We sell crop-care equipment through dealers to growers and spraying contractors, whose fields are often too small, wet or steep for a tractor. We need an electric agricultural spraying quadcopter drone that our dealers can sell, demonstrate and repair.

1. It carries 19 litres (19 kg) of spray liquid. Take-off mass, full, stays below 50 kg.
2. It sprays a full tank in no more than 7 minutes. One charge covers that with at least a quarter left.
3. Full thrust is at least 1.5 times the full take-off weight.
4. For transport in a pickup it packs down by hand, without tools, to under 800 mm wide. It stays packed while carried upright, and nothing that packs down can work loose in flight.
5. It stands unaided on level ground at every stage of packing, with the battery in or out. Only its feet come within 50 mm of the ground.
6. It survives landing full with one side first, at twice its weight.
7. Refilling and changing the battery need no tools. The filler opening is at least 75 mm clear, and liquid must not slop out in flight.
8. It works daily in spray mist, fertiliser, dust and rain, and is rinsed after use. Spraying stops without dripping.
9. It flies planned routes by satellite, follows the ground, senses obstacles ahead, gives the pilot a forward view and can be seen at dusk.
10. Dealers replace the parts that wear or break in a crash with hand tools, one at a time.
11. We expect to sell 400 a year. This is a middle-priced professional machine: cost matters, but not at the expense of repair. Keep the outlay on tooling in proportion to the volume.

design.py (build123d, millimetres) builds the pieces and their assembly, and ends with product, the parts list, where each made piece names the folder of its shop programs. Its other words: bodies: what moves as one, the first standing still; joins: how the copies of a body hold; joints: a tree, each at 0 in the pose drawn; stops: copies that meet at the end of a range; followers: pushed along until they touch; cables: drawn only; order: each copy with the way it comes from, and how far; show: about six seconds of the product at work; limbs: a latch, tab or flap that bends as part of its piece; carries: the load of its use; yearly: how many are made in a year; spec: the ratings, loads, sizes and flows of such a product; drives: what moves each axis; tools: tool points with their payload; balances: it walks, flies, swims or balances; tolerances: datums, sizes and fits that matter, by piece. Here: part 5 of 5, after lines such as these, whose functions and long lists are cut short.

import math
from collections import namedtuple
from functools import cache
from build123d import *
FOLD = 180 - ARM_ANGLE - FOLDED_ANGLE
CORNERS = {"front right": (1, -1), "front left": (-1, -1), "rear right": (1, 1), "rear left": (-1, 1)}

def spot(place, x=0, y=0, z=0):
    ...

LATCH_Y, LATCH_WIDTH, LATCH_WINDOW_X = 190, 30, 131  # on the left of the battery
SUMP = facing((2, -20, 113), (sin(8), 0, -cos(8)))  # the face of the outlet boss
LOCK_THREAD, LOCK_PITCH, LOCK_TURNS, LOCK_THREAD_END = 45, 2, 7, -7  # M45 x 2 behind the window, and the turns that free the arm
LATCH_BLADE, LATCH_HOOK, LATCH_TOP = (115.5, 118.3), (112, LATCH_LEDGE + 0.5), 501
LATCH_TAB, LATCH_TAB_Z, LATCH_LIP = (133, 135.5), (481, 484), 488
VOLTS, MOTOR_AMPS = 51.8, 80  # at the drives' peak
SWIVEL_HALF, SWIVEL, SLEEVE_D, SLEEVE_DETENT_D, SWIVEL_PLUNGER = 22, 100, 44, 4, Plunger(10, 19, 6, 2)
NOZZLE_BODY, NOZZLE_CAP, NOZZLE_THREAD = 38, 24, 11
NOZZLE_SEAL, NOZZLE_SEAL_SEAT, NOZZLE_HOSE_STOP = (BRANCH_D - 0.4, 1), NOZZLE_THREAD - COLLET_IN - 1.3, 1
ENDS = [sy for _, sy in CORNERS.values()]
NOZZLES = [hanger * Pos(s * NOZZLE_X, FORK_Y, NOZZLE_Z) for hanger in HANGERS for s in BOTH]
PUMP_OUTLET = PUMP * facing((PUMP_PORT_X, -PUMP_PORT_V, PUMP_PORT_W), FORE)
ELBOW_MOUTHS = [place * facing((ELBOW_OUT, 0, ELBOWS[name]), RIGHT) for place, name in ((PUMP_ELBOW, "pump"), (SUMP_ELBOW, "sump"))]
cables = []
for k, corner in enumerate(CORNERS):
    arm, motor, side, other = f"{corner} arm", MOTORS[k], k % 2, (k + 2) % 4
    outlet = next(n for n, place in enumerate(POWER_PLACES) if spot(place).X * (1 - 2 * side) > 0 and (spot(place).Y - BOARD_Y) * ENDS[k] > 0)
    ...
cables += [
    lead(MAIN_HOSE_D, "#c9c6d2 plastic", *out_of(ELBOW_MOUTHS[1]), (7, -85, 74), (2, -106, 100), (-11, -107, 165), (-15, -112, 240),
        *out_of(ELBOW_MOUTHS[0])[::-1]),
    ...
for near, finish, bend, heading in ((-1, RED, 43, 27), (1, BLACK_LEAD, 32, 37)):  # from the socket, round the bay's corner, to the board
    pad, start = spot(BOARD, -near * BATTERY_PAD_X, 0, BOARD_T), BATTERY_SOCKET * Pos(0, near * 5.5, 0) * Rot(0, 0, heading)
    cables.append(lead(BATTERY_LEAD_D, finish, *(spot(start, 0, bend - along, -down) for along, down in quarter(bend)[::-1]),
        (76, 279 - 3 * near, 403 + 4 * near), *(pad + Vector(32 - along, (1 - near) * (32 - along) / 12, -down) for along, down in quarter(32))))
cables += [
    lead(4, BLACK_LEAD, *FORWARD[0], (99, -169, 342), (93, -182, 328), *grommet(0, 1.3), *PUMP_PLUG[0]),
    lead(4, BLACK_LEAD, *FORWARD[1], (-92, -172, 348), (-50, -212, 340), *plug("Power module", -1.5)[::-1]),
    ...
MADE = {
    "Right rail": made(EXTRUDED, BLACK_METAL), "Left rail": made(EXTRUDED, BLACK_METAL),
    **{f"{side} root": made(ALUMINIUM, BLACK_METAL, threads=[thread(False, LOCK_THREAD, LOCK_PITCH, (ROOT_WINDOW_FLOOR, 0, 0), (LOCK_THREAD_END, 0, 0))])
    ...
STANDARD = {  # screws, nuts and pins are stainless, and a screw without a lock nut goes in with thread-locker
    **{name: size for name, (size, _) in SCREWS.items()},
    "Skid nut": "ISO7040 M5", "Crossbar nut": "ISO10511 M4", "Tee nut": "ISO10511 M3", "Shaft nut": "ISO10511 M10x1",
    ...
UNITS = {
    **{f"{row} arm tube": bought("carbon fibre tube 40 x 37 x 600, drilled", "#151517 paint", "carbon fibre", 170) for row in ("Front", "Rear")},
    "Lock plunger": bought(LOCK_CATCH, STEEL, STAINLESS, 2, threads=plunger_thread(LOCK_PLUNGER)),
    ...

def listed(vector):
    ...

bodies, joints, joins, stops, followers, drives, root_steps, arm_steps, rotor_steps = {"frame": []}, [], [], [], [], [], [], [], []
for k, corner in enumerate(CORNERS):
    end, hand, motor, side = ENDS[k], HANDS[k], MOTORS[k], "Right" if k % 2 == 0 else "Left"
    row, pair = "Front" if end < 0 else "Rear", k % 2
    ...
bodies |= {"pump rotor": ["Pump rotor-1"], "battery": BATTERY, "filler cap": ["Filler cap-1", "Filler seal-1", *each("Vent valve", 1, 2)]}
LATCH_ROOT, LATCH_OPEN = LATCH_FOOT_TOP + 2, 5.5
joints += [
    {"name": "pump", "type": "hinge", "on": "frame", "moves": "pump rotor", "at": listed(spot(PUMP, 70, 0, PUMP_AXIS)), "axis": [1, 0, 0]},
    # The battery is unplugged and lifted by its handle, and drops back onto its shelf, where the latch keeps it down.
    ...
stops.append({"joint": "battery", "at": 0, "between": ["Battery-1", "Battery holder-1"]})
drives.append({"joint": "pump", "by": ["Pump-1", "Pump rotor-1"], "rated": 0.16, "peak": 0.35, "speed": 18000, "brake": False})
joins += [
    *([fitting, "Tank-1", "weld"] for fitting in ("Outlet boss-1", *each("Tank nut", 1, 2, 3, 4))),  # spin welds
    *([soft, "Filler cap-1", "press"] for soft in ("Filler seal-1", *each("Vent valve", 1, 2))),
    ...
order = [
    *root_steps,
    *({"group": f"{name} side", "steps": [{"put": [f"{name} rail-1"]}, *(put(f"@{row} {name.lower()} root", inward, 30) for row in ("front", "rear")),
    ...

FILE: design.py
def all_of(what, value, rows=("front", "rear")):
    return {f"{corner} {what}": value for corner in CORNERS if corner.split()[0] in rows}


FOLDED_BLADES = {f"{corner} blade {n}": s * end * 90 for corner, end in zip(CORNERS, ENDS) for n, s in ((1, 1), (2, -1))}
SPIN = 6 * 360
show = [
    {"move": {**all_of("rotor", SPIN), "pump": SPIN}, "seconds": 3, "steady": True},
    {"move": {**FOLDED_BLADES, **all_of("lock", 360 * LOCK_TURNS), **all_of("swivel", SWIVEL, ["rear"])}, "seconds": 0.9},
    {"move": all_of("fold", FOLD, ["rear"]), "seconds": 0.9},
    {"move": all_of("fold", FOLD, ["front"]), "seconds": 0.9},
    {"move": {**all_of("swivel", 0, ["rear"]), **all_of("rotor", SPIN + 170, ["front"])}, "seconds": 0.8},
]

flows = [  # through the pieces between the hoses: tank outlet, meter and pump, and a nozzle
    {"of": "water", "bar": 0.04, "in": listed(spot(SUMP, z=-8)), "out": listed(spot(ELBOW_MOUTHS[1], z=-2)), "bore": 7},
    {"of": "water", "bar": 3.5, "in": listed(spot(ELBOW_MOUTHS[0], z=-2)), "out": listed(spot(PUMP_OUTLET, z=-2)), "bore": 6},
    {"of": "water", "bar": 3.5, "in": listed(spot(NOZZLES[0], z=NOZZLE_HOSE_STOP - 1)), "out": listed(spot(NOZZLES[0], z=-NOZZLE_BODY - NOZZLE_CAP - 3)), "bore": 1},
]

product = {
    "name": "Agricultural spraying quadcopter, 19 L",
    "yearly": 400,
    "pieces": {
        **{name: {"folder": name.lower().replace(" ", "_"), **piece} for name, piece in MADE.items()},
        **{name: {"bought": size} for name, size in STANDARD.items()},
        **UNITS,
    },
    "bodies": bodies, "joins": joins, "joints": joints, "stops": stops, "followers": followers, "drives": drives,
    "limbs": [{"name": "latch", "of": "Battery latch-1", "box": [[LATCH_HOOK[0] - 1, -19, LATCH_ROOT], [LATCH_TAB[1] + 1, 19, LATCH_TOP + 1]],
        "at": [-sum(LATCH_BLADE) / 2, LATCH_Y, LATCH_ROOT], "axis": [0, -1, 0], "range": [0, LATCH_OPEN]}],
    # The frame is screwed together in a jig; each dowel's hole is then reamed through its pieces at once, and the dowel driven in.
    "tolerances": {"together": [["Rear tie", "Battery holder"],
        *([piece, f"{side} root"] for side in ("Right", "Left") for piece in (f"{side} rail", "Rear tie", "Battery holder"))]},
    "tools": [{"on": "Tank-1", "at": [0, 0, 370], "payload_kg": 19}],
    "balances": True,
    "cables": cables,
    "order": order,
    "show": show,
    "carries": [{"on": ["Tank-1"], "newtons": 190}],
    "spec": {"grams": 26000, "size": [1930, 1855, 590], "volts": VOLTS, "flows": flows},
}
